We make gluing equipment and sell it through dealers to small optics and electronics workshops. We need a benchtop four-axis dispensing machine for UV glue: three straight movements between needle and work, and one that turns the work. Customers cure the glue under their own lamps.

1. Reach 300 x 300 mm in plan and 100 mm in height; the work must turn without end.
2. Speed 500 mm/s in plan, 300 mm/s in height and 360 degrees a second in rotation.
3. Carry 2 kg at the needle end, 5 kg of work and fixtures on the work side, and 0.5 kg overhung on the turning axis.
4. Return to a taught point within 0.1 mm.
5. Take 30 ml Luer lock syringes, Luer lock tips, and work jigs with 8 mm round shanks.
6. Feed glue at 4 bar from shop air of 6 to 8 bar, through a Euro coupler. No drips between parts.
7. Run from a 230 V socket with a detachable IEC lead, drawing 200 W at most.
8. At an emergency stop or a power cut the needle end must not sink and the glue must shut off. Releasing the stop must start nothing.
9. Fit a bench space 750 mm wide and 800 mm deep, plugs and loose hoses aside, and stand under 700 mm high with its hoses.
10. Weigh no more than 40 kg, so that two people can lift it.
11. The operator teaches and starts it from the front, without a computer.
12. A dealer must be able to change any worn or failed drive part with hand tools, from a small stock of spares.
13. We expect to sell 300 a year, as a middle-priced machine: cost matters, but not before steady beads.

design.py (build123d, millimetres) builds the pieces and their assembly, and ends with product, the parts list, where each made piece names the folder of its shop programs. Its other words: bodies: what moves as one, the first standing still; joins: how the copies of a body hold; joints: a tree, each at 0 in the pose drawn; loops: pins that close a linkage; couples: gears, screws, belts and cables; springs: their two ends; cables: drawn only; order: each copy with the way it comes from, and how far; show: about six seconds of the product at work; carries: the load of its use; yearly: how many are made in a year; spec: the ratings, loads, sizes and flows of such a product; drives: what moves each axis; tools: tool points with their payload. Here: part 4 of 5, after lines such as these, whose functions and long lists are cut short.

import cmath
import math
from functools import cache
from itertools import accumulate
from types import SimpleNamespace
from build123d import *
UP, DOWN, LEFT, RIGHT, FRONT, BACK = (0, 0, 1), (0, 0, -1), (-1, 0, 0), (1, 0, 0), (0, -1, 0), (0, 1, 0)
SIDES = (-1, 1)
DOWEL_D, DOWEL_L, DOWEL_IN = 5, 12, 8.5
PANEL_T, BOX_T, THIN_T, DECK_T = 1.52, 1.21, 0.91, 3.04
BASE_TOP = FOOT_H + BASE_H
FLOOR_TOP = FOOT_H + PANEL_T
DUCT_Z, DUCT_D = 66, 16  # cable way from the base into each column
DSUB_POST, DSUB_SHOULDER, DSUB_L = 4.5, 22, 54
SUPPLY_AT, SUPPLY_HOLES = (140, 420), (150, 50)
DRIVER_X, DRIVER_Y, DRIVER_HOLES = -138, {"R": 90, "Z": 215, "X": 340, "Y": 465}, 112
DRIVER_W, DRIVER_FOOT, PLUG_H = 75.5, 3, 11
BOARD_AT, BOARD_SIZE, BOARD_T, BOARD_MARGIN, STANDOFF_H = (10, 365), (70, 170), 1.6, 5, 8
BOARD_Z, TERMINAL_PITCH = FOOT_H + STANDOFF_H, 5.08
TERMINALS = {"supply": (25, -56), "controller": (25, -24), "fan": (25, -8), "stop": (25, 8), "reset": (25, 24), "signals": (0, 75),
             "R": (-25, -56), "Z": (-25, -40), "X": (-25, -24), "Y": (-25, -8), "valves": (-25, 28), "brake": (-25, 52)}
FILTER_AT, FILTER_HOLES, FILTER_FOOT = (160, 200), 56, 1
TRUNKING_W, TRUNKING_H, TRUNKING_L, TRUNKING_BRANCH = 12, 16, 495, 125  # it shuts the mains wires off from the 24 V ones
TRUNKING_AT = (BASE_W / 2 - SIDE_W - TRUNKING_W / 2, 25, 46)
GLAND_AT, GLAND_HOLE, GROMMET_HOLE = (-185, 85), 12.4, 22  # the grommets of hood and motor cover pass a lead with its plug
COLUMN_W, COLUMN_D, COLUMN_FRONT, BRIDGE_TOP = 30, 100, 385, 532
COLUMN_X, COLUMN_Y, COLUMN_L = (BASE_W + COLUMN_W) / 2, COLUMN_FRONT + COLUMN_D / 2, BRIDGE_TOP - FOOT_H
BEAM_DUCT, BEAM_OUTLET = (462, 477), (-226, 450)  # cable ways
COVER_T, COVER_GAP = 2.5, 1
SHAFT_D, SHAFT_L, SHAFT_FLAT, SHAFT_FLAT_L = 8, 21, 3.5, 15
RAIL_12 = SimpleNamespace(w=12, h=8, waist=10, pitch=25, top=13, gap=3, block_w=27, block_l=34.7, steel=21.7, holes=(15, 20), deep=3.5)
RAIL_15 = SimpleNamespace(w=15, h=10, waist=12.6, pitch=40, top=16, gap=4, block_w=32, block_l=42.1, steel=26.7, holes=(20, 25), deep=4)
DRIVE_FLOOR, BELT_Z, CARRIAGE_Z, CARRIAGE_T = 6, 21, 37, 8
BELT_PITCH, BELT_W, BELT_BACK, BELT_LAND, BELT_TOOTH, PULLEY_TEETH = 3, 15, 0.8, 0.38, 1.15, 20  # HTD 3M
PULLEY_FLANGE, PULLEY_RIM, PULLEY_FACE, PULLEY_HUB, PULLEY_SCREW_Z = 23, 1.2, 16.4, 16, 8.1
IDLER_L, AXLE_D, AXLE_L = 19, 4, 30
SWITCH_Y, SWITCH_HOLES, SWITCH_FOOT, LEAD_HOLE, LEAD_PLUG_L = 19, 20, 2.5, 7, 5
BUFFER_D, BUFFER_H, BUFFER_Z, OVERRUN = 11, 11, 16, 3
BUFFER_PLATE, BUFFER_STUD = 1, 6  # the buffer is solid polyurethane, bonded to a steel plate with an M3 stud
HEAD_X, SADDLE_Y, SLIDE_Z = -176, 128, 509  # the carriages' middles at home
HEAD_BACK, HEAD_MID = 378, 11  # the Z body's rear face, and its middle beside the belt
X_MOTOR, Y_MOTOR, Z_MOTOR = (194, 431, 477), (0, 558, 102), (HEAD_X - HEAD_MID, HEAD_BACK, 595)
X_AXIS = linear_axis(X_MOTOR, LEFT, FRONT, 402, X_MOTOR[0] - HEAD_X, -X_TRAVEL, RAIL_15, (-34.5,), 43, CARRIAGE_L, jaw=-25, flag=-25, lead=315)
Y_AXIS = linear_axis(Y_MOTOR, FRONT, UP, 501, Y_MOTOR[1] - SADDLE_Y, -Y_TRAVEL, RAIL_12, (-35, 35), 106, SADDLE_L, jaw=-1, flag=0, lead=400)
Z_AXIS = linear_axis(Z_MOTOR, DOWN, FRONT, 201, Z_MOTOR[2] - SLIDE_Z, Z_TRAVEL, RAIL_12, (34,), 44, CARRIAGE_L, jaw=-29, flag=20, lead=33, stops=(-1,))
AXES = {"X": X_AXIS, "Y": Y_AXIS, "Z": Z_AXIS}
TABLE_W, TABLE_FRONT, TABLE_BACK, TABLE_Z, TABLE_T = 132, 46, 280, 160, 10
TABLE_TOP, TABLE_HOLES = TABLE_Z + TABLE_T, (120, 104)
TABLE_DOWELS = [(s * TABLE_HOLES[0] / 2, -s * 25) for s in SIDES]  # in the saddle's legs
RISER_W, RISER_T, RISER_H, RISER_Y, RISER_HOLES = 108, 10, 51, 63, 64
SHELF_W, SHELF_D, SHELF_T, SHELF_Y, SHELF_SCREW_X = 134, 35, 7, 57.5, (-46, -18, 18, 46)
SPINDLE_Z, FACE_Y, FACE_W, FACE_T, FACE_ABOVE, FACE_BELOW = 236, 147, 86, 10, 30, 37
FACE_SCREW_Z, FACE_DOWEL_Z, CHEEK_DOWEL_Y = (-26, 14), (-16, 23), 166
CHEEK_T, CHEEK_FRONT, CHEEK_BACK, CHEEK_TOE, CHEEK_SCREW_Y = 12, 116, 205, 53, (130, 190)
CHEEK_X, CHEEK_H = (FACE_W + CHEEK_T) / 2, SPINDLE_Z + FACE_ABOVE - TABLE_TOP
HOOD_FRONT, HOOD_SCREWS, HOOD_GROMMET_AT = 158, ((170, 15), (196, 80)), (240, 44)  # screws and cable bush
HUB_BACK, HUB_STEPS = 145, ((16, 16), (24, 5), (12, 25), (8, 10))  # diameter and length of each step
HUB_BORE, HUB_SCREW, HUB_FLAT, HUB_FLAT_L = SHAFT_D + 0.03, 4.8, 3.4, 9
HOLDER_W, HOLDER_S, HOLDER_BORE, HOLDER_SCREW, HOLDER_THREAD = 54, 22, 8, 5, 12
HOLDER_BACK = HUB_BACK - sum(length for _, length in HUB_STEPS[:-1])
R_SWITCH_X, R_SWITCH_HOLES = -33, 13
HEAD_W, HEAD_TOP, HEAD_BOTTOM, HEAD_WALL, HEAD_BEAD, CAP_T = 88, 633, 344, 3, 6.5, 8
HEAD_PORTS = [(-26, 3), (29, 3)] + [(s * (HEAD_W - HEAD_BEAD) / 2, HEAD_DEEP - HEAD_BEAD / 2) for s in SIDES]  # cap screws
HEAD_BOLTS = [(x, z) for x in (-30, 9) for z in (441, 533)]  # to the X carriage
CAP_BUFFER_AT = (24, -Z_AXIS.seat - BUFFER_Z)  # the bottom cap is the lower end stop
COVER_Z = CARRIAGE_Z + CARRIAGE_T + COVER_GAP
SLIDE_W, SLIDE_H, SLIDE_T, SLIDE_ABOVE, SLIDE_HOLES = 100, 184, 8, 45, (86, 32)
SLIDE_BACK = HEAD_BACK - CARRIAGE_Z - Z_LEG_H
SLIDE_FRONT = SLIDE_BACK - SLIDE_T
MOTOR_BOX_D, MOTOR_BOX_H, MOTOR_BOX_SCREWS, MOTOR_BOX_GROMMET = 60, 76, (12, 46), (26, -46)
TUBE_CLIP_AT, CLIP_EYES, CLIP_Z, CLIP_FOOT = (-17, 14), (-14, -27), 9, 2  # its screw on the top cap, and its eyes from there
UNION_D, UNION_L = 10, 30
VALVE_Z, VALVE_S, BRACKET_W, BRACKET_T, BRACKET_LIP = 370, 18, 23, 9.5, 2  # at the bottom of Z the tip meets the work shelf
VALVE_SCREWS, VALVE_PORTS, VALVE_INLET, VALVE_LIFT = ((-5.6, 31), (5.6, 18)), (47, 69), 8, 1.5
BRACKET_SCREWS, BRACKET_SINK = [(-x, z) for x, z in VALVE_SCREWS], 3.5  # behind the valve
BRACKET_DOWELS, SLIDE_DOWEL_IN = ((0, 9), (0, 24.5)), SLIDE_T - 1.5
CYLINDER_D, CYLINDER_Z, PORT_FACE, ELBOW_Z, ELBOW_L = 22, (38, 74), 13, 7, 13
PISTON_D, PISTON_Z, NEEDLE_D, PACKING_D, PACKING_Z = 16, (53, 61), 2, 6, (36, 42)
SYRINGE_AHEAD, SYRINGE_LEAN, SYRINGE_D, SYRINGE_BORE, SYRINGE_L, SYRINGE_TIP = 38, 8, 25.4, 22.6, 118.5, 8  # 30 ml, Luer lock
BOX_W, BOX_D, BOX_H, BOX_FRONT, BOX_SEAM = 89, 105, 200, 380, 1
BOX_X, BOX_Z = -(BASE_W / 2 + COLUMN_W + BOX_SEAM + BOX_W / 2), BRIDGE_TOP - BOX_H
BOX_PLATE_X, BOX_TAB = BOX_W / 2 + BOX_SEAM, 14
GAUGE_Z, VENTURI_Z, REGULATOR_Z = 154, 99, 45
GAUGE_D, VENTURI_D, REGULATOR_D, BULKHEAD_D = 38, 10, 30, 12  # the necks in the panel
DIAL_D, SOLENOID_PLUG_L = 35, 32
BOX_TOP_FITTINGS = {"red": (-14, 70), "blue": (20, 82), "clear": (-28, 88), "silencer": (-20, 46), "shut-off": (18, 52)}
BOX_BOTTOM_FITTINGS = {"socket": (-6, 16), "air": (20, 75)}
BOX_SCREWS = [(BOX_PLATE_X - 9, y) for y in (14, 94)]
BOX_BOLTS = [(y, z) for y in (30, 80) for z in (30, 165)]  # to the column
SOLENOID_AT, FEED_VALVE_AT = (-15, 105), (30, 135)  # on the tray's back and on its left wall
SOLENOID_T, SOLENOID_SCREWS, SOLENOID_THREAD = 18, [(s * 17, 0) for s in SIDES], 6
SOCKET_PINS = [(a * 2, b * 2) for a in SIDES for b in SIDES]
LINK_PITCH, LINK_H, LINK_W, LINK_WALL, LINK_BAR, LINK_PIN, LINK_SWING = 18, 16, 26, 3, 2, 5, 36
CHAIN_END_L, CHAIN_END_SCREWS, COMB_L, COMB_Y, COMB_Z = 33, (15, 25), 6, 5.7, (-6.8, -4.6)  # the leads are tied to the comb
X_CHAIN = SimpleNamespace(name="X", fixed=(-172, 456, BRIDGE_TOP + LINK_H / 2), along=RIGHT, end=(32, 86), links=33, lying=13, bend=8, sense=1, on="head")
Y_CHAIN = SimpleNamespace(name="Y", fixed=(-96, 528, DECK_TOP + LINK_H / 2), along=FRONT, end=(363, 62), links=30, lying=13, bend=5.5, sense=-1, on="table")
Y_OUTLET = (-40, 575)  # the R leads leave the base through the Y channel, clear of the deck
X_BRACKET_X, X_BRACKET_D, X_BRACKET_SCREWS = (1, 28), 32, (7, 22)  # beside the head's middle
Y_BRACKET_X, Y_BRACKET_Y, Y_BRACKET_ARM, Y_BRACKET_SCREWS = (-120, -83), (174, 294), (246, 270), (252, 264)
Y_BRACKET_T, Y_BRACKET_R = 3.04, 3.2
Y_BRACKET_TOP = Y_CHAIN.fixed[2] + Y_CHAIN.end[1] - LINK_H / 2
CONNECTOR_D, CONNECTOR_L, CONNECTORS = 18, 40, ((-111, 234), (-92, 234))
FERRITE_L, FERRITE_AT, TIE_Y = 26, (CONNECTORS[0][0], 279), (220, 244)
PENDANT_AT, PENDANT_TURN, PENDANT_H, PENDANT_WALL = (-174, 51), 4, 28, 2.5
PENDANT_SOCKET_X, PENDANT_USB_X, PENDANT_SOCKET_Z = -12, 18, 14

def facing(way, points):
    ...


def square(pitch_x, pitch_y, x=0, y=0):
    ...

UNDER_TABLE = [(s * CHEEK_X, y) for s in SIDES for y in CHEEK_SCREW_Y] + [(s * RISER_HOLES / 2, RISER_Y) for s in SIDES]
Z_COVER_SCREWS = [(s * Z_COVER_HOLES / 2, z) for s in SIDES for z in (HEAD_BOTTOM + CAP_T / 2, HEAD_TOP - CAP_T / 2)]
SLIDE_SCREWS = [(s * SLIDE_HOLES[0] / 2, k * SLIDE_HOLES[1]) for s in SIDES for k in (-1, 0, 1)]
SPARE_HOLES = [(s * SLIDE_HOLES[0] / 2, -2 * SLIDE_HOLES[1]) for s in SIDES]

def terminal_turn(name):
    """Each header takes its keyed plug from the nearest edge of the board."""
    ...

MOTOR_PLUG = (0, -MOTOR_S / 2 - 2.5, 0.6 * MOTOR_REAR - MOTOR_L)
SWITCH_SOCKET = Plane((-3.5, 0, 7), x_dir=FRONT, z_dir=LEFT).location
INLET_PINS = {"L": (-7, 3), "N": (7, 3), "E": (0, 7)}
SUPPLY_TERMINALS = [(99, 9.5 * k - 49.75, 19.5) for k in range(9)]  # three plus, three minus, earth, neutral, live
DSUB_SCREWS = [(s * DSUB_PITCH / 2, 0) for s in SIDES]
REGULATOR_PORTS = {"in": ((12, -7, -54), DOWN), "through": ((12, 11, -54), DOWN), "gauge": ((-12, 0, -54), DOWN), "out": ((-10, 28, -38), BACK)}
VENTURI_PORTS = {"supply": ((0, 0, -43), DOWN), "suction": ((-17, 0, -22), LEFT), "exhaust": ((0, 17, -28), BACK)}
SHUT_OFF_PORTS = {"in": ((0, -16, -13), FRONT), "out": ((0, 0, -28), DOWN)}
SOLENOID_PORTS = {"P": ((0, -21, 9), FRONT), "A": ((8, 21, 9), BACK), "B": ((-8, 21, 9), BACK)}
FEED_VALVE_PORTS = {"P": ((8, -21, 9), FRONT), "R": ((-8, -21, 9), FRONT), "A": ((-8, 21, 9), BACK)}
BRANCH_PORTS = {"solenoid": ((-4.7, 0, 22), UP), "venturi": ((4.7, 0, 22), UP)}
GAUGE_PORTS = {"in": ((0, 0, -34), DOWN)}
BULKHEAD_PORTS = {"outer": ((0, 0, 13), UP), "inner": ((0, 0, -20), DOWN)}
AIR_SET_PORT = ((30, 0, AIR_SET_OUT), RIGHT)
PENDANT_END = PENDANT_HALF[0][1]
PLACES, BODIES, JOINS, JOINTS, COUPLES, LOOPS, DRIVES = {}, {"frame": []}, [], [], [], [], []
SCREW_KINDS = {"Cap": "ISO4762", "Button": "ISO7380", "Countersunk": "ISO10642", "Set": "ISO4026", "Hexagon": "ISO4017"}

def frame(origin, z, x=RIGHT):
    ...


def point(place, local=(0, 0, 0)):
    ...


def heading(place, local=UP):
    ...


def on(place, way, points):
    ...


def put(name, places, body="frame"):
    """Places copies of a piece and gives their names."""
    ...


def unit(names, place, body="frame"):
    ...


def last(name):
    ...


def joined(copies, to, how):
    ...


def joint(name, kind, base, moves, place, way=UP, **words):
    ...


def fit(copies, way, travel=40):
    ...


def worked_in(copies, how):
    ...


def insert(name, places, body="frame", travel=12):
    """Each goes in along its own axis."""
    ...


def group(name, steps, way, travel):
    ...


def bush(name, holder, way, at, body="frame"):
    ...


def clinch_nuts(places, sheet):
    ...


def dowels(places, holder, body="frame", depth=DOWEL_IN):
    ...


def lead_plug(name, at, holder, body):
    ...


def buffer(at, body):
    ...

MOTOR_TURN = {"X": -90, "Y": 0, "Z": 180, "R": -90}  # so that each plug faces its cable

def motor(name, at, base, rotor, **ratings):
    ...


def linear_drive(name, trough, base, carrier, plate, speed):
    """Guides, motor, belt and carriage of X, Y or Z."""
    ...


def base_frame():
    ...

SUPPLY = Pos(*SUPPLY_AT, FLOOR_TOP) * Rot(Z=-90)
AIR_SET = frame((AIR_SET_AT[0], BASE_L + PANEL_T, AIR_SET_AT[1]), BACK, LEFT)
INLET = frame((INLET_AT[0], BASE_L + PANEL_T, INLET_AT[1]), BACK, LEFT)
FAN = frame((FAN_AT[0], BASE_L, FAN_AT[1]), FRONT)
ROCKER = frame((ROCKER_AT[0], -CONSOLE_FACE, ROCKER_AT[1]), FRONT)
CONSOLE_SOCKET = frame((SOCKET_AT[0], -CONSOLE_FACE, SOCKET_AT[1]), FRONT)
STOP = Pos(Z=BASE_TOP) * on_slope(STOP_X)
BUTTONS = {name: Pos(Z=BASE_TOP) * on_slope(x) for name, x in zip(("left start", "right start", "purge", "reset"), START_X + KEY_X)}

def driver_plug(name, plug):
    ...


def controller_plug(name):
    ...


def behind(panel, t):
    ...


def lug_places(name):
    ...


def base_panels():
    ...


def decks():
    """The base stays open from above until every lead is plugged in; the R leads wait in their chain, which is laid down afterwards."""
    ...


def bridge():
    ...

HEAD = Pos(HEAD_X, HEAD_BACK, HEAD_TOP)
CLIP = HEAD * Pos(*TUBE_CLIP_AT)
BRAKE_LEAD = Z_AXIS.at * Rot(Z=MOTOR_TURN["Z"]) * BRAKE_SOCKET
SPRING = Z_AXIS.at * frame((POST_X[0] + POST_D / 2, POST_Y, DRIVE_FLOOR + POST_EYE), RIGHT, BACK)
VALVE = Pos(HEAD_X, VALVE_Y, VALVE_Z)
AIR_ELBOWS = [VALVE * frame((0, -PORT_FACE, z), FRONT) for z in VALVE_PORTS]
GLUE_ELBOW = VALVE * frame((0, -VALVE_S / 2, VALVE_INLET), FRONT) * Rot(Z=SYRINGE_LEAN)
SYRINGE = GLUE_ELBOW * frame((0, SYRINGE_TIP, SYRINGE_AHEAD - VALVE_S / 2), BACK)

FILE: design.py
def head():
    bottom, slide = Pos(HEAD_X, HEAD_BACK, HEAD_BOTTOM), frame((HEAD_X, SLIDE_BACK, SLIDE_Z), FRONT)
    sides = [at for s in SIDES for at in on(HEAD, (s, 0, 0), [(s * HEAD_W / 2, y, -CAP_T / 2) for y in MOTOR_BOX_SCREWS])]
    return [*fit(put("Z body", Z_AXIS.at, "head"), FRONT),
            *insert("Countersunk screw M5x16", facing(FRONT, [(HEAD_X + x, HEAD_BACK - DRIVE_FLOOR, z) for x, z in HEAD_BOLTS]), "head"),
            *linear_drive("Z", "Z body-1", "head", "slide", "Z carriage", 300),
            *fit(put("Balance spring", SPRING, "head"), FRONT),
            *group("Z foot", fit(put("Z bottom cap", bottom, "head"), DOWN) + buffer(bottom * Pos(*CAP_BUFFER_AT, CAP_T), "head"), DOWN, 40),
            *insert("Button screw M3x16", on(bottom, DOWN, [(x, -y) for x, y in HEAD_PORTS]), "head"),
            *fit(put("Z top cap", HEAD, "head"), UP),
            *insert("Button screw M3x16", on(HEAD, UP, [(x, -y) for x, y in HEAD_PORTS]), "head"),
            *fit(put("Z cover", bottom * Pos(Y=-COVER_Z), "head"), FRONT),
            *insert("Button screw M3x8", facing(FRONT, [(HEAD_X + x, HEAD_BACK - COVER_Z - COVER_T, z) for x, z in Z_COVER_SCREWS]), "head"),
            *fit(put("Z motor cover", HEAD, "head"), BACK, 70),
            *insert("Button screw M3x6", sides, "head"),
            *bush("Panel bush", "Z motor cover-1", BACK, point(HEAD, (MOTOR_BOX_GROMMET[0], MOTOR_BOX_D, MOTOR_BOX_GROMMET[1])), "head"),
            *lead_plug("Brake plug", BRAKE_LEAD, "Brake-1", "head"),
            *fit(put("X chain bracket", HEAD * Pos(Y=MOTOR_BOX_D), "head"), BACK),
            *insert("Button screw M3x8", on(HEAD, BACK, [(x, MOTOR_BOX_D + PANEL_T, -CAP_T / 2) for x in X_BRACKET_SCREWS]), "head"),
            *fit(put("Tube clip", CLIP, "head"), UP),
            *insert("Button screw M3x8", [CLIP * Pos(Z=CLIP_FOOT)], "head"),
            *fit(joined(put("Tube union", on(CLIP, FRONT, [(CLIP_EYES[1], 0, CLIP_Z)]), "head"), "Tube clip-1", "press"), FRONT),  # a springy eye
            *fit(put("Slide plate", slide, "slide"), FRONT),
            *insert("Cap screw M5x12", on(slide, UP, [(*p, SLIDE_T - 5) for p in SLIDE_SCREWS]), "slide"),
            *insert("Button screw M4x8", on(slide, UP, [(*SPARE_HOLES[0], SLIDE_T)]), "slide")]


def dispenser():
    case = ("Valve body", "Valve cylinder", "Valve cap", "Valve adjuster", "Valve packing", "Valve seat")
    joint("valve", "slide", "slide", "needle", VALVE * Pos(Z=PISTON_Z[0]), range=[0, VALVE_LIFT])
    mouth, bracket = SYRINGE * Pos(Z=SYRINGE_L), frame((HEAD_X, SLIDE_FRONT, VALVE_Z), FRONT)
    return [*dowels(on(bracket, UP, BRACKET_DOWELS), "Slide plate-1", "slide", SLIDE_DOWEL_IN),
            *fit(put("Valve bracket", bracket, "slide"), FRONT),
            *insert("Cap screw M3x12", on(bracket, UP, [(*p, BRACKET_T - BRACKET_SINK) for p in BRACKET_SCREWS]), "slide"),
            *fit(unit(case, VALVE, "slide") + put("Valve spring", VALVE * Pos(Z=PISTON_Z[1]), "slide") + unit(("Valve needle", "Valve piston ring"), VALVE, "needle"), FRONT),
            *insert("Cap screw M3x35", on(VALVE, FRONT, [(x, -VALVE_S / 2, z) for x, z in VALVE_SCREWS]), "slide"),
            *insert("Air elbow", AIR_ELBOWS, "slide"),
            *insert("Glue elbow", [GLUE_ELBOW], "slide"),  # sealed and set at its lean with thread sealant
            # Tip and barrel are Luer locks, a taper drawn in by a thread; the air head is a bayonet with an O-ring
            *fit(joined(put("Tip hub", VALVE, "slide"), "Valve seat-1", "press") + put("Tip cannula", VALVE, "slide"), DOWN, 15),
            *fit(joined(put("Syringe", SYRINGE, "slide"), "Glue elbow-1", "press"), heading(SYRINGE), 20),
            {"put": joined(put("Syringe cap", mouth, "slide"), "Syringe-1", "press"), "from": heading(mouth), "travel": 20,
             "turn": {"at": point(mouth), "axis": heading(mouth), "angle": 90}}]


SPINDLE = frame((0, FACE_Y + FACE_T, SPINDLE_Z), FRONT)
HOOD_X = FACE_W / 2 + CHEEK_T + THIN_T


def rotary():
    hub, holder, switch = frame((0, HUB_BACK, SPINDLE_Z), FRONT), frame((0, HOLDER_BACK, SPINDLE_Z), FRONT), SPINDLE * Pos(R_SWITCH_X, 0, FACE_T)

    def from_the_sides(x, points):
        return [at for s in SIDES for at in facing((s, 0, 0), [(s * x, *p) for p in points])]

    joint("R", "hinge", "table", "spindle", SPINDLE)
    spindle = [*fit(put("Face plate", SPINDLE, "table"), UP),
               *[step for s in SIDES for step in dowels(on(SPINDLE, (s, 0, 0), [(s * FACE_W / 2, z, FACE_T / 2) for z in FACE_DOWEL_Z]), "Face plate-1", "table")],
               *motor("R", SPINDLE, "table", "spindle", rated=0.6, peak=1.2, speed=360),
               *fit(put("Hub", hub, "spindle"), FRONT),
               *insert("Set screw M3x20", on(hub, LEFT, [(-SHAFT_FLAT - 20, 0, HUB_SCREW)]), "spindle"),
               *insert("Set screw M3x4", on(hub, FRONT, [(0, -SHAFT_D / 2 - 4, HUB_SCREW)]), "spindle"),
               *fit(put("R home switch", switch, "table"), LEFT),
               *insert("Button screw M3x8", on(switch, UP, [(0, s * R_SWITCH_HOLES / 2, SWITCH_FOOT) for s in SIDES]), "table"),
               *fit(put("Holder", holder, "spindle"), FRONT),
               *insert("Set screw M4x8", on(holder, BACK, [(0, HUB_FLAT + 8, HOLDER_SCREW)]), "spindle"),
               *insert("Set screw M4x20", on(holder, RIGHT, [(HOLDER_BORE / 2 + 20, 0, HOLDER_S - HOLDER_SCREW)]), "spindle"),
               *fit(put("Rotary cheek left", Pos(-CHEEK_X, FACE_Y, TABLE_TOP), "table"), LEFT),
               *fit(put("Rotary cheek right", Pos(CHEEK_X, FACE_Y, TABLE_TOP), "table"), RIGHT),
               *insert("Cap screw M4x16", from_the_sides(FACE_W / 2 + CHEEK_T - 4.5, [(FACE_Y + FACE_T / 2, SPINDLE_Z + z) for z in FACE_SCREW_Z]), "table"),
               *[step for s, side in zip(SIDES, ("left", "right")) for step in
                 dowels(facing(DOWN, [(s * CHEEK_X, CHEEK_DOWEL_Y, TABLE_TOP)]), f"Rotary cheek {side}-1", "table")],
               *fit(put("Table", Pos(0, SADDLE_Y, TABLE_Z), "table"), DOWN),
               *fit(put("Riser", Pos(0, RISER_Y, TABLE_TOP), "table"), FRONT),
               *insert("Cap screw M5x16", facing(DOWN, [(*p, TABLE_Z + 5.5) for p in UNDER_TABLE]), "table")]
    return [*dowels(facing(UP, [(x, SADDLE_Y + y, TABLE_Z) for x, y in TABLE_DOWELS]), "Y saddle-1", "table"),
            *group("rotary unit", spindle, UP, 40),
            *insert("Cap screw M4x16", facing(UP, [(*p, TABLE_TOP - 4) for p in square(*TABLE_HOLES, 0, SADDLE_Y)]), "table"),
            *fit(put("Shelf", Pos(0, SHELF_Y, TABLE_TOP + RISER_H), "table"), UP),
            *insert("Countersunk screw M3x12", facing(UP, [(x, RISER_Y, TABLE_TOP + RISER_H + SHELF_T) for x in SHELF_SCREW_X]), "table"),
            *fit(put("Hood", Pos(0, HOOD_FRONT, TABLE_TOP), "table"), UP, 110),
            *insert("Button screw M3x6", from_the_sides(HOOD_X, [(y, TABLE_TOP + z) for y, z in HOOD_SCREWS]), "table"),
            *bush("Panel bush", "Hood-1", LEFT, (-HOOD_X, HOOD_GROMMET_AT[0], TABLE_TOP + HOOD_GROMMET_AT[1]), "table"),
            *fit(put("Y chain bracket", Pos(-TABLE_W / 2, SADDLE_Y, Y_BRACKET_TOP), "table"), LEFT),
            *insert("Button screw M4x10", facing(LEFT, [(-TABLE_W / 2 - Y_BRACKET_T, y, TABLE_Z + TABLE_T / 2) for y in Y_BRACKET_SCREWS]), "table")]


def chain_turns(chain, travel=0):
    """The angle at each pin of a drag chain, with its carriage this far from home."""
    def turns(start, total):
        return [total / chain.bend * max(0, min(k + 1, start + chain.bend) - max(k, start)) for k in range(chain.links)]

    def end(start, total):
        return sum(cmath.rect(LINK_PITCH, math.radians(angle)) for angle in accumulate(turns(start, total)))

    goal = complex(chain.end[0] + chain.sense * travel, chain.end[1])
    start, total = (chain.links - chain.bend + goal.real / LINK_PITCH) / 2, 180
    for _ in range(12):
        now = end(start, total)
        shift, curl, miss = (end(start + 0.01, total) - now) / 0.01, (end(start, total + 0.01) - now) / 0.01, goal - now
        start += (miss / curl).imag / (shift / curl).imag
        total += (miss / shift).imag / (curl / shift).imag
    return turns(start, total)


def chain_links(chain):
    """Body and place of the fixed end, of each link and of the moving end."""
    fixed = place = frame(chain.fixed, UP, chain.along)
    links = [("frame", fixed)]
    for k, turn in enumerate(chain_turns(chain)):
        place = place * Pos(X=LINK_PITCH if k else 0) * Rot(Y=-turn)
        links.append(("frame" if k < chain.lying else f"{chain.name} link {k + 1}", place))
    return links + [(chain.on, fixed * Pos(chain.end[0], 0, chain.end[1]) * Rot(Y=180))]


def drag_chain(chain):
    (before, fixed), *links, (_, moving) = chain_links(chain)
    floor = LINK_H / 2 - LINK_BAR
    steps = [*fit(put("Chain fixed end", fixed), UP, 20),
             *insert("Button screw M3x6", on(fixed, UP, [(-x, 0, -floor) for x in CHAIN_END_SCREWS])),
             *fit(put("Chain moving end", moving, chain.on), UP, 20),
             *insert(f"Button screw M3x{8 if chain is X_CHAIN else 6}", on(moving, DOWN, [(x, 0, floor) for x in CHAIN_END_SCREWS]), chain.on)]
    if chain is X_CHAIN:
        nuts = on(moving, UP, [(x, 0, LINK_H / 2 + PANEL_T) for x in CHAIN_END_SCREWS])
        steps.append({"put": put("Lock nut M3", nuts, chain.on), "path": [[0, 0, -5.5], [0, 30, 0]]})
    for end, at, side, body in [("Chain fixed end", fixed, -1, "frame")] + [("Chain moving end", moving, 1, chain.on)] * (chain is X_CHAIN):
        tooth = at * frame((side * (CHAIN_END_L + COMB_L / 2), -COMB_Y), LEFT, FRONT)
        steps += worked_in(joined(put("Comb tie", tooth, body), last(end), "tie"), "tied")
    neighbour = last("Chain fixed end")
    for (body, place), turn in zip(links, chain_turns(chain)):
        link = put("Chain link", place, body)
        if body == "frame":
            steps.append({"put": joined(link, neighbour, "snap"), "path": [heading(place, (LINK_PITCH, 0, 0)), [0, 0, 40]]})
        else:
            steps += worked_in(link, "opened")  # its cheeks spring over the pins; the chain is bought ready linked
            joint(body, "hinge", before, body, place, FRONT, range=[round(-turn - 0.05, 2), round(LINK_SWING - turn, 2)], limp=True)
        before, neighbour = body, last("Chain link")
    LOOPS.append({"between": [before, chain.on], "at": point(moving), "axis": heading(moving, BACK)})
    return steps


LOOM_Z = Y_BRACKET_TOP + CONNECTOR_D / 2


def y_loom():
    connectors = put("Inline connector", facing(BACK, [(*p, LOOM_Z) for p in CONNECTORS]), "table")
    ties = put("Cable tie", [frame((0, y, Y_BRACKET_TOP), FRONT) for y in TIE_Y], "table")
    for held in connectors + ["Y chain bracket-1"]:
        joined(ties, held, "tie")
    # The ferrite is snapped shut on the motor lead, which holds it
    return fit(connectors, UP) + worked_in(ties, "tied") + fit(put("Ferrite", facing(BACK, [(*FERRITE_AT, LOOM_Z)]), "table"), UP)


BOX = Pos(BOX_X, BOX_FRONT, BOX_Z)
GAUGE, VENTURI, REGULATOR = (BOX * frame((0, 0, z), FRONT) for z in (GAUGE_Z, VENTURI_Z, REGULATOR_Z))
FITTINGS = {name: BOX * Pos(*p, BOX_H) for name, p in BOX_TOP_FITTINGS.items()} | {name: BOX * frame(p, DOWN) for name, p in BOX_BOTTOM_FITTINGS.items()}
SOLENOID = BOX * frame((SOLENOID_AT[0], BOX_D - BOX_T, SOLENOID_AT[1]), FRONT)
FEED_VALVE = BOX * frame((BOX_T - BOX_W / 2, *FEED_VALVE_AT), RIGHT, BACK)
BRANCH = REGULATOR * frame(*REGULATOR_PORTS["through"])


def solenoid(names, at):
    return fit(unit(names, at), RIGHT, BOX_W) + insert("Button screw M3x6", on(at, DOWN, [(*p, -BOX_T) for p in SOLENOID_SCREWS]))


def air_box():
    plate, shut_off, socket = BOX * Pos(X=BOX_PLATE_X), FITTINGS["shut-off"], FITTINGS["socket"]
    tray = [*fit(put("Air box", BOX), LEFT),
            *insert("Bulkhead 6 mm", [FITTINGS[name] for name in ("red", "blue", "silencer", "air")], travel=25),
            *insert("Bulkhead 4 mm", [FITTINGS["clear"]], travel=25),
            *insert("Solenoid socket", [socket], travel=15),
            *insert("Thin nut M12", [behind(at, BOX_T)[0] for at in FITTINGS.values() if at is not shut_off], travel=20),
            *fit(joined(put("Silencer", FITTINGS["silencer"]), "Bulkhead 6 mm-3", "press"), UP),
            *solenoid(("Feed valve", "Feed valve coil"), FEED_VALVE),
            # The pointer is pressed on a spindle that the gauge turns
            *fit(put("Gauge case", GAUGE) + joined(unit(("Gauge dial", "Gauge pointer", "Gauge window"), GAUGE), "Gauge case-1", "press"), FRONT),
            *insert("Gauge nut", behind(GAUGE, BOX_T), travel=35)]
    for name, at, travel in (("Shut-off", shut_off, 25), ("Venturi", VENTURI, 28), ("Regulator", REGULATOR, 35)):
        tray += [{"put": put(name, at), "path": [heading(at, (0, 0, -travel)), [BOX_W, 0, 0]]},
                 *insert(f"{name} nut", [at], travel=25),
                 *fit(joined(put(f"{name} knob", at), last(name), "press"), heading(at))]  # the knob turns with its unit's spindle
    tray += fit(joined(put("Air branch", BRANCH), "Regulator-1", "press"), BACK, 10) + solenoid(("Solenoid valve", "Solenoid coil"), SOLENOID)
    back = fit(put("Air box plate", plate), LEFT)
    for way, z in ((UP, BOX_T + PANEL_T), (DOWN, BOX_H - BOX_T - PANEL_T)):
        back += clinch_nuts(on(BOX, way, [(*p, z) for p in BOX_SCREWS]), "Air box plate-1")
    return [*group("air box back", back, LEFT, 40),
            *insert("Button screw M3x6", on(plate, LEFT, [(-PANEL_T, *p) for p in BOX_BOLTS])),
            *group("air box", tray, LEFT, 60),
            *insert("Button screw M3x6", on(BOX, UP, [(*p, BOX_H) for p in BOX_SCREWS]) + on(BOX, DOWN, BOX_SCREWS)),
            *insert("Solenoid plug", [socket])]


PENDANT = Pos(*PENDANT_AT, BASE_TOP) * Rot(Z=PENDANT_TURN)
PENDANT_SOCKET = PENDANT * frame((PENDANT_SOCKET_X, PENDANT_END - PANEL_T, PENDANT_SOCKET_Z), FRONT)


def pendant():
    parts = unit(("Pendant back", "Pendant front", "Pendant board", "Pendant keys", "Pendant screen"), PENDANT)
    parts += put("Pendant socket", PENDANT_SOCKET) + put("Pendant jack post", on(PENDANT_SOCKET, UP, DSUB_SCREWS))
    parts += put("Pendant USB", PENDANT * frame((PENDANT_USB_X, PENDANT_END, PENDANT_SOCKET_Z), FRONT))
    for under in ("Deck left-1", "Console-1"):
        joined(["Pendant back-1"], under, "rests")
    steps = fit(parts, UP)
    for at in (CONSOLE_SOCKET, PENDANT_SOCKET):
        steps += fit(put("D-sub plug", at) + put("Thumb screw", on(at, UP, DSUB_SCREWS)), heading(at), 15)
    return steps


ORDER = [*base_frame(), *base_panels(), *rotary(), *bridge(), *head(), *drag_chain(X_CHAIN), *dispenser(), *air_box(),
         *decks(), *drag_chain(Y_CHAIN), *y_loom(), *pendant()]



MOTOR_LEAD, SENSOR_LEAD, PAIR, WIRE, BUTTON_WIRE, AIR_TUBE, SMALL_TUBE = 4.5, 3, 4, 2.5, 1.6, 6, 4
BEND = 3.15  # least radius, in diameters


def node(body, at, way):
    return [body, [round(c, 2) for c in at], [round(c, 4) for c in Vector(way).normalized()]]


def laid(d, corners, body="frame"):
    """Straight runs with round corners."""
    corners = [Vector(*p) for p in corners]
    ways = [(b - a).normalized() for a, b in zip(corners, corners[1:])]
    stretch = [node(body, corners[0], ways[0])]
    for corner, before, after in zip(corners[1:], ways, ways[1:]):
        reach = BEND * d * math.tan(math.radians(before.get_angle(after)) / 2)
        stretch += [node(body, corner - before * reach, before), node(body, corner + after * reach, after)]
    return stretch + [node(body, corners[-1], ways[-1])]


def draped(start, points, end, body="frame"):
    """A free curve that joins two stretches."""
    line = [Vector(*p) for p in (start[-1][1], *points, end[0][1])]
    return start + [node(body, b, (b - a).normalized() + (c - b).normalized()) for a, b, c in zip(line, line[1:], line[2:])] + end


def in_chain(chain, lane):
    return [node(body, point(place, (LINK_PITCH / 2, *lane)), heading(place, RIGHT)) for body, place in chain_links(chain)[1:]]


def mouth(place, port, inward=False, body="frame"):
    at, way = port
    return [node(body, point(place, Vector(at) - Vector(way) * 4), Vector(*heading(place, way)) * (-1 if inward else 1))]


def cable(d, stretch, finish="black rubber"):
    return {"d": d, "finish": finish, "through": stretch}


def wired(d, corners, finish="black rubber", body="frame"):
    return cable(d, laid(d, corners, body), finish)


def from_driver(name, plug, out=15, level=None):
    start, (x, y, z) = (point(driver_plug(name, plug), (0, 0, PLUG_H + step)) for step in (0, out))
    return [start, (x, y, z)] + ([(x, y, level)] if level else [])


def to_controller(name, level, way=1.5):
    x, y, z = point(controller_plug(name), ((way - 1.5) * TERMINAL_PITCH, 0, PLUG_H))
    return [(x, y, level), (x, y, z)]


def from_board(name, out, pole=0):
    x, y = TERMINALS[name]
    place = Pos(*BOARD_AT, BOARD_Z + BOARD_T) * Pos(x, y) * Rot(Z=terminal_turn(name))
    return [point(place, (pole * TERMINAL_PITCH / 2, -step, 3)) for step in (0, out)]


def from_switch(axis, below):
    x, _, z = point(Pos(axis.home + axis.flag, 0, DRIVE_FLOOR) * SWITCH_SOCKET, (0, 0, LEAD_PLUG_L))
    return [point(axis.at, (x, SWITCH_Y, z)) for x, z in ((x, z), (axis.lead, z), (axis.lead, -below))]


def up_column(side, lane, lift=0):
    """From inside the base to the beam's end."""
    x = side * (COLUMN_X + 4 - lift)
    return [(side * 200, COLUMN_Y + lane, DUCT_Z + lift), (x, COLUMN_Y + lane, DUCT_Z + lift), (x, BEAM_DUCT[0] + lane, BEAM_DUCT[1] - lift)]


def motor_plug(name, at, out=0):
    return point(at * Rot(Z=MOTOR_TURN[name]), Vector(MOTOR_PLUG) + Vector(FRONT) * (2.5 + out))


def mains_wires():
    wires = []
    terminals = [[point(SUPPLY, (x + out, y, z + WIRE / 2)) for out in (24, 0)] for x, y, z in SUPPLY_TERMINALS]
    for pin, s, terminal, finish in (("L", 1, 8, "brown plastic"), ("N", -1, 7, "blue plastic")):
        inlet = [point(INLET, (*INLET_PINS[pin], z)) for z in (-31, -48)]
        fed, switched = ([point(ROCKER, (x, s * 5.5, z)) for z in (-25, -48)] for x in (10, 0))
        before, after = ([(FILTER_AT[0] + s * 10, FILTER_AT[1] + end * y, FLOOR_TOP + 20) for y in (32, 50)] for end in SIDES)
        forth, back = ([point(Pos(*TRUNKING_AT), (x, y, 2 * s)) for y in run] for x, run in ((2, (TRUNKING_L + 12, -10)), (-2, (-10, TRUNKING_BRANCH - 2 * s))))
        wires += [wired(WIRE, inlet + forth + fed[::-1], finish),
                  wired(WIRE, switched + back + before[::-1], finish),
                  wired(WIRE, after + terminals[terminal], finish)]

    def lug(name, k=0):
        return [point(lug_places(name)[k], (x, 0, 3)) for x in (30, 17)]

    for start, way in ((lug("inlet"), [(170, 540, 60)] + [point(INLET, (*INLET_PINS["E"], z)) for z in (-62, -31)]),
                       (lug("inlet", 1), lug("bond", 1)),
                       (lug("bond", 2), [(77, 470, 31), (77, 290, 31)] + lug("supply", 2)),
                       (lug("supply"), [(147, 280, 36)] + terminals[6]),
                       (lug("supply"), [(203, 255, 30), (203, 150, 30), (176, 100, 30)] + lug("console")),
                       (lug("supply", 1), [(134, 236, 34)] + [point(Pos(*FILTER_AT, FLOOR_TOP), (x, y, 8)) for x, y in ((-16, 50), (0, 50), (0, 32))]),
                       (lug("bond"), [(125, 552, 70)] + lug("cross")),
                       (lug("bond"), [(130, 585, 60)] + lug("rear")),
                       (lug("rear"), [(100, 535, 72), (140, 530, 95)] + lug("right")),  # the decks' wires have slack to draw their studs out to the rear
                       (lug("cross"), [(115, 545, 88), (60, 522, 92), (-125, 522, 92)] + lug("left"))):
        wires.append(wired(WIRE, start[::-1] + way, "green plastic"))
    for pole, terminal, finish in ((-1, 0, "red plastic"), (1, 3, "black rubber")):
        wires.append(wired(WIRE, from_board("supply", 24 + 2 * pole, pole) + [(75 + 3 * pole, 295 - 2 * pole, 51 + 4 * pole)] + terminals[terminal], finish))
    return wires


def control_cables():
    grey, cables = "grey plastic", []
    for k, name in enumerate(DRIVER_Y):
        signal = from_driver(name, "signal", 20)
        cables += [wired(PAIR, signal + [(-55, signal[0][1], 72)] + to_controller(name, 72), grey),
                   wired(PAIR, from_driver(name, "power", 48 - 9 * k) + from_board(name, 20 + 4 * k)[::-1], "red plastic")]
    for k, name in enumerate(("left start", "purge", "right start")):
        for s, socket in zip(SIDES, ("common", "buttons")):
            cables.append(wired(BUTTON_WIRE, [point(BUTTONS[name], (s * 5, 0, z)) for z in (-36, -45)] + to_controller(socket, 66 + 2 * s, k), grey))
    for k, (name, s) in enumerate((name, s) for name in ("left start", "right start") for s in SIDES):
        cables.append(wired(BUTTON_WIRE, [point(BUTTONS[name], (0, s * 5, z)) for z in (-36, -49)] + to_controller("lamps", 57 + 2 * s, k), "red plastic"))
    coil, report = ([point(STOP, (s * 4.4, 0, z)) for z in (-28, -70 - 8 * s)] for s in (1, -1))
    reset = [point(BUTTONS["reset"], (0, 0, z)) for z in (-30, -62)]
    valve = laid(PAIR, from_board("valves", 30) + [(-45, 393, 68), (-185, 470, 74), (-185, 530, 76), *[(GLAND_AT[0], y, GLAND_AT[1]) for y in (570, 626)]])
    for (x, y), at in zip(SOCKET_PINS, (FEED_VALVE, FEED_VALVE, SOLENOID, SOLENOID)):
        pin, coil_plug = [point(FITTINGS["socket"], (x, y, z)) for z in (-10, -18 - y / 2)], point(at, (40, -18, 9 + y))
        along_wall = [(pin[1][0], coil_plug[1], pin[1][2])] * (at is SOLENOID)
        cables.append(wired(BUTTON_WIRE, pin + along_wall + [(*coil_plug[:2], pin[1][2]), coil_plug], "red plastic"))
    plug = laid(PAIR, [point(FITTINGS["socket"], (0, 0, SOLENOID_PLUG_L + z)) for z in (8, 0)])
    return cables + [
        wired(PAIR, coil + [(112, 60, 46), (102, 235, 74), (69, 373, 74)] + from_board("stop", 34)[::-1], "yellow plastic"),
        wired(PAIR, reset + [(118, 60, 68), (108, 235, 80), (75, 389, 80)] + from_board("reset", 40)[::-1], "yellow plastic"),
        wired(PAIR, report + to_controller("stop", 61), "yellow plastic"),
        wired(PAIR, [point(CONSOLE_SOCKET, (0, 0, z)) for z in (-10, -50)] + [(-40, 15, 66)] + to_controller("pendant", 66), grey),
        wired(PAIR, from_board("controller", 28) + [(63, 341, 68)] + to_controller("power", 68), "red plastic"),
        wired(PAIR, from_board("signals", 30) + [(10, 470, 68)] + to_controller("signals", 68), grey),
        wired(SENSOR_LEAD, from_board("fan", 24) + [(59, 357, 62), (40, 400, 62), (-50, 520, 66)] + [point(FAN, (26.5, -12, z)) for z in (45, 25)]),
        cable(PAIR, draped(valve, [(-235, 652, 66), (-310, 560, 30), (-362, 455, 50), (-352, 415, 140), (-342, 400, 205)], plug))]


LANES = {"red": (6.8, 0), "blue": (1, 1.3), "clear": (-6.8, 3), "motor": (-7.3, -2.3), "sensor": (-3.4, -2.7), "brake": (3.3, -3)}  # across a chain, and toward its bend


def axis_cables():
    cables = [wired(MOTOR_LEAD, from_driver("Y", "motor", 20) + [motor_plug("Y", Y_AXIS.at, out) for out in (36, 0)]),
              wired(SENSOR_LEAD, from_switch(Y_AXIS, 22) + to_controller("Y home", 76)),
              wired(MOTOR_LEAD, from_driver("X", "motor", level=90) + up_column(1, 3) + [(246, BEAM_DUCT[0] + 3, BEAM_DUCT[1]), motor_plug("X", X_AXIS.at)]),
              wired(SENSOR_LEAD, from_switch(X_AXIS, 16) + [(-215, BEAM_DUCT[0] - 4.5, BEAM_DUCT[1])] + up_column(-1, -4.5)[::-1] + [(-150, 380, 98)] + to_controller("X home", 96))]
    x, (outlet_x, outlet_y) = BEAM_OUTLET[0], Y_OUTLET
    box_x, box_y, box_z = point(HEAD, (MOTOR_BOX_GROMMET[0] - 2.5, MOTOR_BOX_D, MOTOR_BOX_GROMMET[1] + 3))
    hood_y, hood_z = HOOD_GROMMET_AT[0], TABLE_TOP + HOOD_GROMMET_AT[1]
    r_plug = point(SPINDLE * Rot(Z=MOTOR_TURN["R"]), Vector(MOTOR_PLUG) + (8, 0, 0))
    for kind, d, shift, (loom_x, loom_y) in (("motor", MOTOR_LEAD, 1.6, CONNECTORS[0]), ("sensor", SENSOR_LEAD, -2.3, CONNECTORS[1])):
        if kind == "motor":
            z_start, r_start = from_driver("Z", "motor", level=90), from_driver("R", "motor", level=77) + [(-83, 170, 77), (-83, 500, 77)]
            z_end, r_end = [(box_x - shift, box_y - 9.4, box_z)], [(r_plug[0], hood_y, hood_z + shift), (*r_plug[:2], hood_z - 1), r_plug]
        else:
            z_start, r_start = to_controller("Z home", 90)[::-1], to_controller("R home", 84)[::-1] + [(-62, 230, 82), (-62, 500, 77)]
            z_end = [(box_x - shift, 412, box_z), (box_x - shift, 402, Z_MOTOR[2] - Z_AXIS.lead)] + from_switch(Z_AXIS, 14)[::-1]
            r_end = [(-38, hood_y, hood_z + shift), (-38, 190, 190), (-28, 138, 190), (-28, 138, SPINDLE_Z - 11)]
        lane_y, lane_z = X_CHAIN.fixed[1] + LANES[kind][0], X_CHAIN.fixed[2] + LANES[kind][1]
        top = X_CHAIN.fixed[2] + X_CHAIN.end[1] - LANES[kind][1]
        z_start += [(-150, 400 + shift, 90)] + up_column(-1, shift + 2) + [(x - 1, BEAM_DUCT[0] + shift + 2, BEAM_DUCT[1]), (x - 1, lane_y, BRIDGE_TOP - 20), (x - 1, lane_y, lane_z), (X_CHAIN.fixed[0], lane_y, lane_z)]
        round_brake = [(-202 - shift, lane_y, top), (-202 - shift, 480 + shift, top - 6), (box_x - shift, 480 + shift, box_z)]
        z_end = [(-160, lane_y, top)] + round_brake + z_end
        lane_x, low = Y_CHAIN.fixed[0] + LANES[kind][0], Y_CHAIN.fixed[2] + LANES[kind][1]
        r_start += [(at, outlet_y + shift + 1, z) for at, z in ((outlet_x, 77), (outlet_x, 143), (-68, 143), (lane_x, low))] + [(lane_x, Y_CHAIN.fixed[1], low)]
        plug = [node("table", (loom_x, loom_y - CONNECTOR_L / 2, LOOM_Z), BACK)]
        back, beside_hood = 298 + 10 * shift, -73 - 1.5 * shift
        r_end = [(loom_x, loom_y + CONNECTOR_L / 2, LOOM_Z), (loom_x, back, LOOM_Z), (beside_hood, back, hood_z + shift), (beside_hood, hood_y, hood_z + shift)] + r_end
        cables += [cable(d, laid(d, z_start) + in_chain(X_CHAIN, LANES[kind]) + laid(d, z_end, "head")),
                   cable(d, laid(d, r_start) + in_chain(Y_CHAIN, LANES[kind]) + [node("table", (lane_x, 194, LOOM_Z), BACK)] + plug),
                   wired(d, r_end, body="table")]
    return cables


def brake_lead():
    (across, inward), x, rise = LANES["brake"], BEAM_OUTLET[0] - 4, BEAM_OUTLET[1] + 3
    y, low, top = X_CHAIN.fixed[1] + across, X_CHAIN.fixed[2] + inward, X_CHAIN.fixed[2] + X_CHAIN.end[1] - inward
    plug = [point(BRAKE_LEAD, (0, 0, LEAD_PLUG_L + out)) for out in (11, 0)]
    start = (from_board("brake", 26) + [(-41, 417, 84), (-150, 425, 84)] + up_column(-1, -2, 4)
             + [(x, BEAM_DUCT[0] - 2, BEAM_DUCT[1] - 4), (x, rise, BRIDGE_TOP - 20), (x, rise, low), (x + 16, y, low), (X_CHAIN.fixed[0], y, low)])
    return cable(SENSOR_LEAD, laid(SENSOR_LEAD, start) + in_chain(X_CHAIN, LANES["brake"]) + laid(SENSOR_LEAD, [(-160, y, top), (plug[0][0], y, top), *plug], "head"))

def air_tubes():
    """Shop air is filtered and held at 5 bar, under the 7 bar of valve and barrel. In the box it divides three ways:
    the 5/2 solenoid, which at rest shuts the needle by the red tube and with current opens it by the blue one;
    the regulator (4 bar), which the 3/2 feed valve puts on the syringe while a part is glued;
    and the venturi, on whose suction the feed valve leaves the syringe at rest. With the venturi's needle shut, that is a plain vent and takes no air."""
    outer, inner = BULKHEAD_PORTS["outer"], BULKHEAD_PORTS["inner"]
    tubes = []
    for name, finish, elbow, eye, arch, loop in (
            ("red", "#f0483c plastic", AIR_ELBOWS[1], (0, -3.2), [(-296, 452, 569)], [(-192, 362, 647), (-150, 343, 648), (-83, 320, 609), (-54, 300, 524), (-97, 285, 462)]),
            ("blue", "#17509b plastic", AIR_ELBOWS[0], (0, 3.2), [(-273, 459, 582)], [(-194, 360, 655), (-152, 337, 646), (-95, 312, 602), (-56, 292, 518), (-86, 284, 451)])):
        into = [node("frame", (-195, X_CHAIN.fixed[1] + LANES[name][0], 543), (1, 0, -0.2))] + in_chain(X_CHAIN, LANES[name])
        out = [node("head", Vector(*into[-1][1]) + (-24, 0, 0), LEFT)]
        clip = [node("head", point(CLIP, (CLIP_EYES[0] + eye[0], y, CLIP_Z + eye[1])), FRONT) for y in (8, -6)]
        first = draped(mouth(FITTINGS[name], outer), arch, into) + draped(out, [(-200, 441 + eye[1], 641 + eye[1])], clip, "head")
        tubes.append(cable(AIR_TUBE, draped(first, loop, mouth(elbow, ((ELBOW_L, 0, ELBOW_Z), RIGHT), True, "slide"), "head"), finish))
    union, cap = CLIP * Pos(CLIP_EYES[1], 0, CLIP_Z), ((0, 0, SYRINGE_L + 22), UP)
    into = [node("frame", (-190, X_CHAIN.fixed[1] + LANES["clear"][0], 550), (1, 0, -0.4))] + in_chain(X_CHAIN, LANES["clear"])
    out = [node("head", Vector(*into[-1][1]) + (-24, 0, 0), LEFT)]
    tubes += [cable(SMALL_TUBE, draped(mouth(FITTINGS["clear"], outer), [(-295, 467, 581)], into)
                    + draped(out, [(-212, 447, 637)], mouth(union, ((0, UNION_L / 2, 0), BACK), True, "head"), "head"), "#e6e2dc plastic"),
              cable(SMALL_TUBE, draped(mouth(union, ((0, -UNION_L / 2, 0), FRONT), body="head"), [(-227, 325, 627), (-227, 245, 612), (-207, 205, 595), (-195, 222, 572)],
                                       mouth(SYRINGE, cap, True, "slide"), "head"), "#e6e2dc plastic"),
              cable(AIR_TUBE, draped(mouth(FITTINGS["air"], outer), [(-335, 450, 200), (-358, 450, 120), (-338, 470, 66), (-283, 590, 48), (-200, 622, 52)],
                                     mouth(AIR_SET, AIR_SET_PORT, True)), "#b9cde0 plastic")]
    for start, points, end in (
            ((FITTINGS["air"], inner), [], (REGULATOR, REGULATOR_PORTS["in"])),
            ((BRANCH, BRANCH_PORTS["solenoid"]), [], (SOLENOID, SOLENOID_PORTS["P"])),
            ((SOLENOID, SOLENOID_PORTS["A"]), [], (FITTINGS["blue"], inner)),
            ((SOLENOID, SOLENOID_PORTS["B"]), [], (FITTINGS["red"], inner)),
            ((REGULATOR, REGULATOR_PORTS["gauge"]), [(-14, 80, 95)], (GAUGE, GAUGE_PORTS["in"])),
            ((REGULATOR, REGULATOR_PORTS["out"]), [], (FEED_VALVE, FEED_VALVE_PORTS["P"])),
            ((FEED_VALVE, FEED_VALVE_PORTS["A"]), [(-14, 16, 184)], (FITTINGS["shut-off"], SHUT_OFF_PORTS["in"])),
            ((FITTINGS["shut-off"], SHUT_OFF_PORTS["out"]), [(2, 79, 150)], (FITTINGS["clear"], inner)),
            ((BRANCH, BRANCH_PORTS["venturi"]), [(17, 90, 72), (12, 72, 92)], (VENTURI, VENTURI_PORTS["supply"])),
            ((FEED_VALVE, FEED_VALVE_PORTS["R"]), [], (VENTURI, VENTURI_PORTS["suction"])),
            ((VENTURI, VENTURI_PORTS["exhaust"]), [(-14, 38, 145)], (FITTINGS["silencer"], inner))):
        tubes.append(cable(SMALL_TUBE, draped(mouth(*start), [point(BOX, p) for p in points], mouth(*end, True)), "#17509b plastic"))
    return tubes


def pendant_lead():
    end = ((0, 0, DSUB_L + 4), UP)
    coil = [(-200, -122, 140), (-226, -95, 132), (-240, -45, 131), (-231, 5, 142), (-225, 22, 160), (-223, -5, 172), (-230, -50, 150), (-215, -85, 142), (-196, -112, 122), (-194, -128, 75)]
    return cable(5, draped(mouth(PENDANT_SOCKET, end), coil, mouth(CONSOLE_SOCKET, end, True)))


# Parts list

def made(material, finish, *names):
    return {name: {"folder": name.lower().replace(" ", "_"), "material": material, "finish": finish} for name in names}


def part(material, finish, grams, *threads, **words):
    return {"material": material, "finish": finish, "grams": grams, **({"threads": list(threads)} if threads else {}), **words}


def bought(sold_as, parts):
    return {name: {"bought": sold_as, **words} for name, words in parts.items()}


def male(d, pitch, z0, z1, place=Pos()):
    return {"male": True, "d": d, "pitch": pitch, "from": point(place, (0, 0, z0)), "to": point(place, (0, 0, z1))}


def female(*sizes):
    return male(*sizes) | {"male": False}


def screw_size(name):
    kind, _, size = name.split()
    return SCREW_KINDS[kind], *map(int, size[1:].split("x"))


def axis_parts(name):
    axis = AXES[name]
    length = axis.teeth * BELT_PITCH
    return (bought(RAIL_SETS[axis.rail.w], {f"{name} rail": part("hardened steel", "ground steel", round(axis.length * axis.rail.w * axis.rail.h * 0.007))})
            | bought(f"timing belt round-tooth 3 mm, 15 wide, steel cords, endless, {length} long, {axis.teeth} teeth",
                     {f"{name} belt": part("rubber", "black rubber", round(0.033 * length), flexible=True)}))


RAIL_SETS = {12: "profile rail and carriage miniature 12, standard, 2.84 kN", 15: "profile rail and carriage miniature 15, standard, 4.61 kN"}
ALUMINIUM, STAINLESS, GREY, BLACK = "aluminium", "stainless steel", "#d9dadd paint", "black plastic"
NICKEL_BRASS = ("brass", "nickel")
STEPPER = "NEMA stepper motor 23, 56 x 56, D shaft 8, 1.2 N m"
STEPPER_PARTS = {"caps": part("die-cast aluminium", "black paint", 105.8), "stator": part("laminated steel", "black paint", 584.8),
                 "shaft": part("stainless steel 303", "ground steel", 9.4)}
JACK_POST = part(*NICKEL_BRASS, 0.8, male(3, 0.5, 0, -DSUB_POST), female(3, 0.5, DSUB_POST, 0.7))
SOLENOID_BODY = part("aluminium", ALUMINIUM, 62, *[female(3, 0.5, 0, SOLENOID_THREAD, Pos(*p)) for p in SOLENOID_SCREWS])
SOLENOID_COIL = part("copper in PBT", BLACK, 45)
DSUB_SOCKET = part("steel and pbt", "nickel", 7, *[female(3, 0.5, -PANEL_T, -DSUB_POST - 0.5, Pos(*p)) for p in DSUB_SCREWS])

PIECES = {
    **made("aluminium 6063-T6", ALUMINIUM, "Side rail left", "Side rail right", "Y channel", "Y cover", "Column left", "Column right",
           "Beam", "X cover", "Z body", "Z cover"),
    **made("aluminium 6061-T6", ALUMINIUM, "Cross member", "Idler fork", "Tension anchor", "End stop", "Belt jaw", "Y end block", "Y saddle",
           "Table", "Riser", "Shelf", "Rotary cheek left", "Rotary cheek right", "Face plate", "Holder", "X motor cap", "X carriage",
           "Z carriage", "Z bottom cap", "Z top cap", "Slide plate", "Valve bracket", "Pulley steady"),
    **made("aluminium 6061-T6", GREY, "Console cheek left", "Console cheek right"),
    **made("aluminium 5052-H32", ALUMINIUM, "Deck left", "Deck right", "Y end plate", "Column cap", "Z motor cover"),
    **made("steel DC01", GREY, "Floor", "Rear panel", "Deck keeper", "Console", "Air box", "Air box plate"),
    **made("stainless steel 304", STAINLESS, "Belt plate", "Home flag", "Hood", "X chain bracket", "Y chain bracket"),
    **made("stainless steel 303", STAINLESS, "Hub", "Pulley journal"),
    **made("brass C360", "brass", "Idler sleeve", "Idler spacer"),
    **made("spring steel", "blackened steel", "Balance spring"),
    **made("FR4", "green plastic", "Interface board"),

    **{name: {"bought": "{} M{}x{}".format(*screw_size(name)), "finish": "blackened steel" if name == "Set screw M3x20" else STAINLESS}
       for name in PLACES if " screw M" in name},
    **{f"Lock nut M{m}": {"bought": f"ISO10511 M{m}"} for m in (3, 4, 8)},
    "Clinch nut": {"bought": "CLINCH M3"},
    "Thin nut M12": {"bought": "ISO4035 M12x1"},
    "Standoff": {"bought": "STANDOFF M3x8"},
    "Idler axle": {"bought": f"ISO2338 {AXLE_D}x{AXLE_L}"},
    "Dowel": {"bought": f"ISO2338 {DOWEL_D}x{DOWEL_L}"},
    **bought("BEARING 686", {"Bearing inner ring": {}, "Bearing outer ring": {}}),
    **bought("spring anchor post M4, 6 x 18.5", {"Spring post": part("mild steel", "zinc steel", 4.8, male(4, 0.7, 0, 0.5 - DRIVE_FLOOR))}),
    **bought("rubber foot with stud 40 x 25, M8 x 23, 72 kg", {"Foot": part("rubber", "black rubber", 29.4),
                                                                "Foot stud": part("mild steel", "zinc steel", 25.4, male(8, 1.25, 0, 23))}),
    **{name: {"bought": f"snap-in cable grommet bush {size}", **part("PA6", BLACK, grams)} for name, size, grams in (
        ("Lead bush", "7 x 6", 0.2), ("Panel bush", "22 x 1.2", 0.4), ("Outlet bush", "16 x 3", 0.3),
        ("Short duct bush", "16 x 3.5", 0.35), ("Channel bush", "16 x 6", 0.45), ("Long duct bush", "16 x 7", 0.5))},
    **bought("nylon gland with lock nut, M12 x 1.5, closed on a 4 mm cable", {
        "Gland": part("PA6", "grey plastic", 3.9, male(BULKHEAD_D, 1.5, 0, -7)), "Gland nut": part("PA6", "grey plastic", 1, female(BULKHEAD_D, 1.5, 0, 5))}),

    **bought(STEPPER, {f"Motor {name}": words for name, words in STEPPER_PARTS.items()}),
    **bought(f"{STEPPER}, with spring-applied brake 0.5 N m, 24 V 6 W", {
        **{f"Brake motor {name}": words for name, words in STEPPER_PARTS.items()}, "Brake": part("mild steel", "black paint", 200)}),
    **bought("keyed brake plug, 2 poles, 2 A", {"Brake plug": part("PA6", "white plastic", 0.2)}),
    **bought("keyed sensor plug, 3 poles, 1 A", {"Sensor plug": part("PA6", "white plastic", 0.2)}),
    **bought("keyed motor plug, 4 poles, 3 A", {"Motor plug": part("PA6", "white plastic", 0.6)}),
    **axis_parts("X"), **axis_parts("Y"), **axis_parts("Z"),
    **{f"Rail block {rail.w}": {"bought": RAIL_SETS[rail.w], **part("hardened steel", "ground steel", grams, *[
        female(3, 0.5, rail.top, rail.top - rail.deep, Pos(*p)) for p in square(*rail.holes)])} for rail, grams in ((RAIL_12, 34), (RAIL_15, 59))},
    **bought("timing pulley HTD 3M, 20 teeth, 15 mm belt, bore 8 H7", {
        "Pulley": part("aluminium", ALUMINIUM, 13, *[female(4, 0.7, PULLEY_HUB / 2, SHAFT_D / 2, frame((0, 0, PULLEY_SCREW_Z), way, UP)) for way in (LEFT, FRONT)])}),
    **bought("toothed idler pulley HTD 3M, 20 teeth, 15 mm belt, flanged, with seats for two 686", {"Idler": part("aluminium", ALUMINIUM, 6.5)}),
    **bought(f"stop buffer with stud {BUFFER_D} x {BUFFER_H}, M3 x {BUFFER_STUD}, solid polyurethane 90 Shore A", {
        "Buffer": part("polyurethane rubber", "black rubber", 1.1), "Buffer stud": part("mild steel", "zinc steel", 1.1, male(3, 0.5, 0, -BUFFER_STUD))}),
    **bought("slotted optical sensor 24 V 15 mA, NPN, 5 mm slot, T form", {"Home switch": part("PBT", BLACK, 3)}),
    **bought("slotted optical sensor 24 V 15 mA, NPN, 5 mm slot, L form", {"R home switch": part("PBT", BLACK, 3)}),
    **bought("drag chain link 12 x 20, 18 pitch", {"Chain link": part("PA6", BLACK, 2.5)}),
    **bought("drag chain end bracket 12 x 20, with eyes", {"Chain fixed end": part("PA6", BLACK, 4)}),
    **bought("drag chain end bracket 12 x 20, with pins", {"Chain moving end": part("PA6", BLACK, 4)}),
    **bought("in-line circular connector, 4 poles, 5 A, mated pair", {"Inline connector": part("PA6", BLACK, 14)}),
    **bought("snap-on ferrite for 4 to 5 mm cable", {"Ferrite": part("ferrite in PA6", BLACK, 16)}),
    **bought("cable tie 2.5 x 100, nylon, 80 N", {"Comb tie": part("PA6", BLACK, 0.15, flexible=True)}),
    **bought("cable tie 2.5 x 160, nylon, 80 N", {"Cable tie": part("PA6", "white plastic", 0.4, flexible=True)}),

    **bought("stainless push button with ring, 19 mm, momentary, 24 V 5 A", {
        "Button body": part("stainless steel and PBT", STAINLESS, 21.6, male(19, 1, 0, -16)), "Button": part("stainless steel 304", STAINLESS, 2.4),
        "Button ring": part("PC", "dark grey plastic", 0.5), "Button lamp ring": part("PC", "#19b043 plastic", 0.5),
        "Button nut": part(*NICKEL_BRASS, 3.5, female(19, 1, 0, 3))}),
    **bought("emergency stop mushroom switch 16 mm, latching, 2 NC, 5 A", {
        "Stop body": part("PA6", BLACK, 5, male(16, 1, -0.5, -9.5)), "Stop head": part("PA6", "red plastic", 6),
        "Stop nut": part("PA6", "grey plastic", 0.6, female(16, 1, 0, 4)), "Stop contacts": part("PA6", "grey plastic", 5)}),
    **bought("mains rocker switch with lamp, 2-pole, 230 V 16 A, snap-in, panel to 1.75 mm", {
        "Rocker housing": part("PA6", BLACK, 11.2), "Rocker": part("PC", "red plastic", 3.8)}),
    **bought("IEC appliance inlet C14, 10 A, with fuse, screwed, 6.3 mm tabs", {"Mains inlet": part("PA6", BLACK, 18)}),
    **bought("insulating cover for a fused C14 inlet", {"Inlet boot": part("TPE", "black rubber", 4)}),
    **bought("insulating cover for a 22 x 30 rocker", {"Rocker boot": part("TPE", "black rubber", 4)}),
    **{f"{name} boot tie": {"bought": f"cable tie 2.5 x {length}, nylon, 80 N", **part("PA6", BLACK, 0.35, flexible=True)} for name, length in (("Inlet", 150), ("Rocker", 140))},
    **bought(f"self-adhesive mini trunking with lid, 16 x 12, {TRUNKING_L} long", {"Mains trunking": part("PVC", "white plastic", 36)}),
    **bought("serrated lock washer M4, DIN 6798 A", {"Serrated washer": part("spring steel", "zinc steel", 0.14)}),
    **bought("mains filter 250 V 3 A", {"Mains filter": part("tinned steel", "nickel", 110), "Filter terminals": part("PA6", BLACK, 1.2)}),
    **bought("enclosed power supply 24 V 200 W, 8.8 A, 215 x 115 x 30", {
        "Power supply": part("aluminium", ALUMINIUM, 660, *[female(4, 0.7, 0, 4, Pos(*p)) for p in square(*SUPPLY_HOLES)]),
        "Power supply cover": part("PC", "clear", 2.6)}),
    **bought("insulated earth lug M4, 1.5 mm2", {"Earth terminal": part("tinned copper", "blue plastic", 0.74)}),
    **bought("two-phase stepper driver 20 to 50 V, 4.2 A, 118 x 75.5 x 34", {
        "Stepper driver": part("aluminium", "black paint", 215), "Driver plug": part("PA6", "green plastic", 5)}),
    **bought("four-axis dispensing motion controller card 24 V 6 W", {
        "Controller": part("FR4", "green plastic", 85), "Controller plug": part("PA6", "green plastic", 5),
        "Home plug": part("PA6", "green plastic", 4), "Signal plug": part("PA6", "green plastic", 7.5)}),
    **bought("case fan 60 mm, 24 V 2 W", {"Fan frame": part("PBT", BLACK, 37.7), "Fan rotor": part("PBT", "dark grey plastic", 26)}),
    **bought("D-sub panel socket DE-9", {"D-sub socket": DSUB_SOCKET}),
    **bought("D-sub jack post M3", {"Jack post": JACK_POST}),
    **bought("moulded D-sub plug DE-9 with thumb screws", {
        "D-sub plug": part("PVC", BLACK, 20),
        "Thumb screw": part("steel and PVC", BLACK, 2, male(3, 0.5, 8, 1.3))}),
    **bought("teach pendant of the motion controller, 5 V 1 W", {
        "Pendant back": part("ABS", "#6b7078 plastic", 62), "Pendant front": part("ABS", "#8b8d92 plastic", 38),
        "Pendant board": part("FR4", "green plastic", 55), "Pendant keys": part("silicone", "#3f9fd4 plastic", 26),
        "Pendant screen": part("glass", "#c3c6fa plastic", 30), "Pendant socket": DSUB_SOCKET, "Pendant jack post": JACK_POST,
        "Pendant USB": part("steel and PBT", "nickel", 2)}),
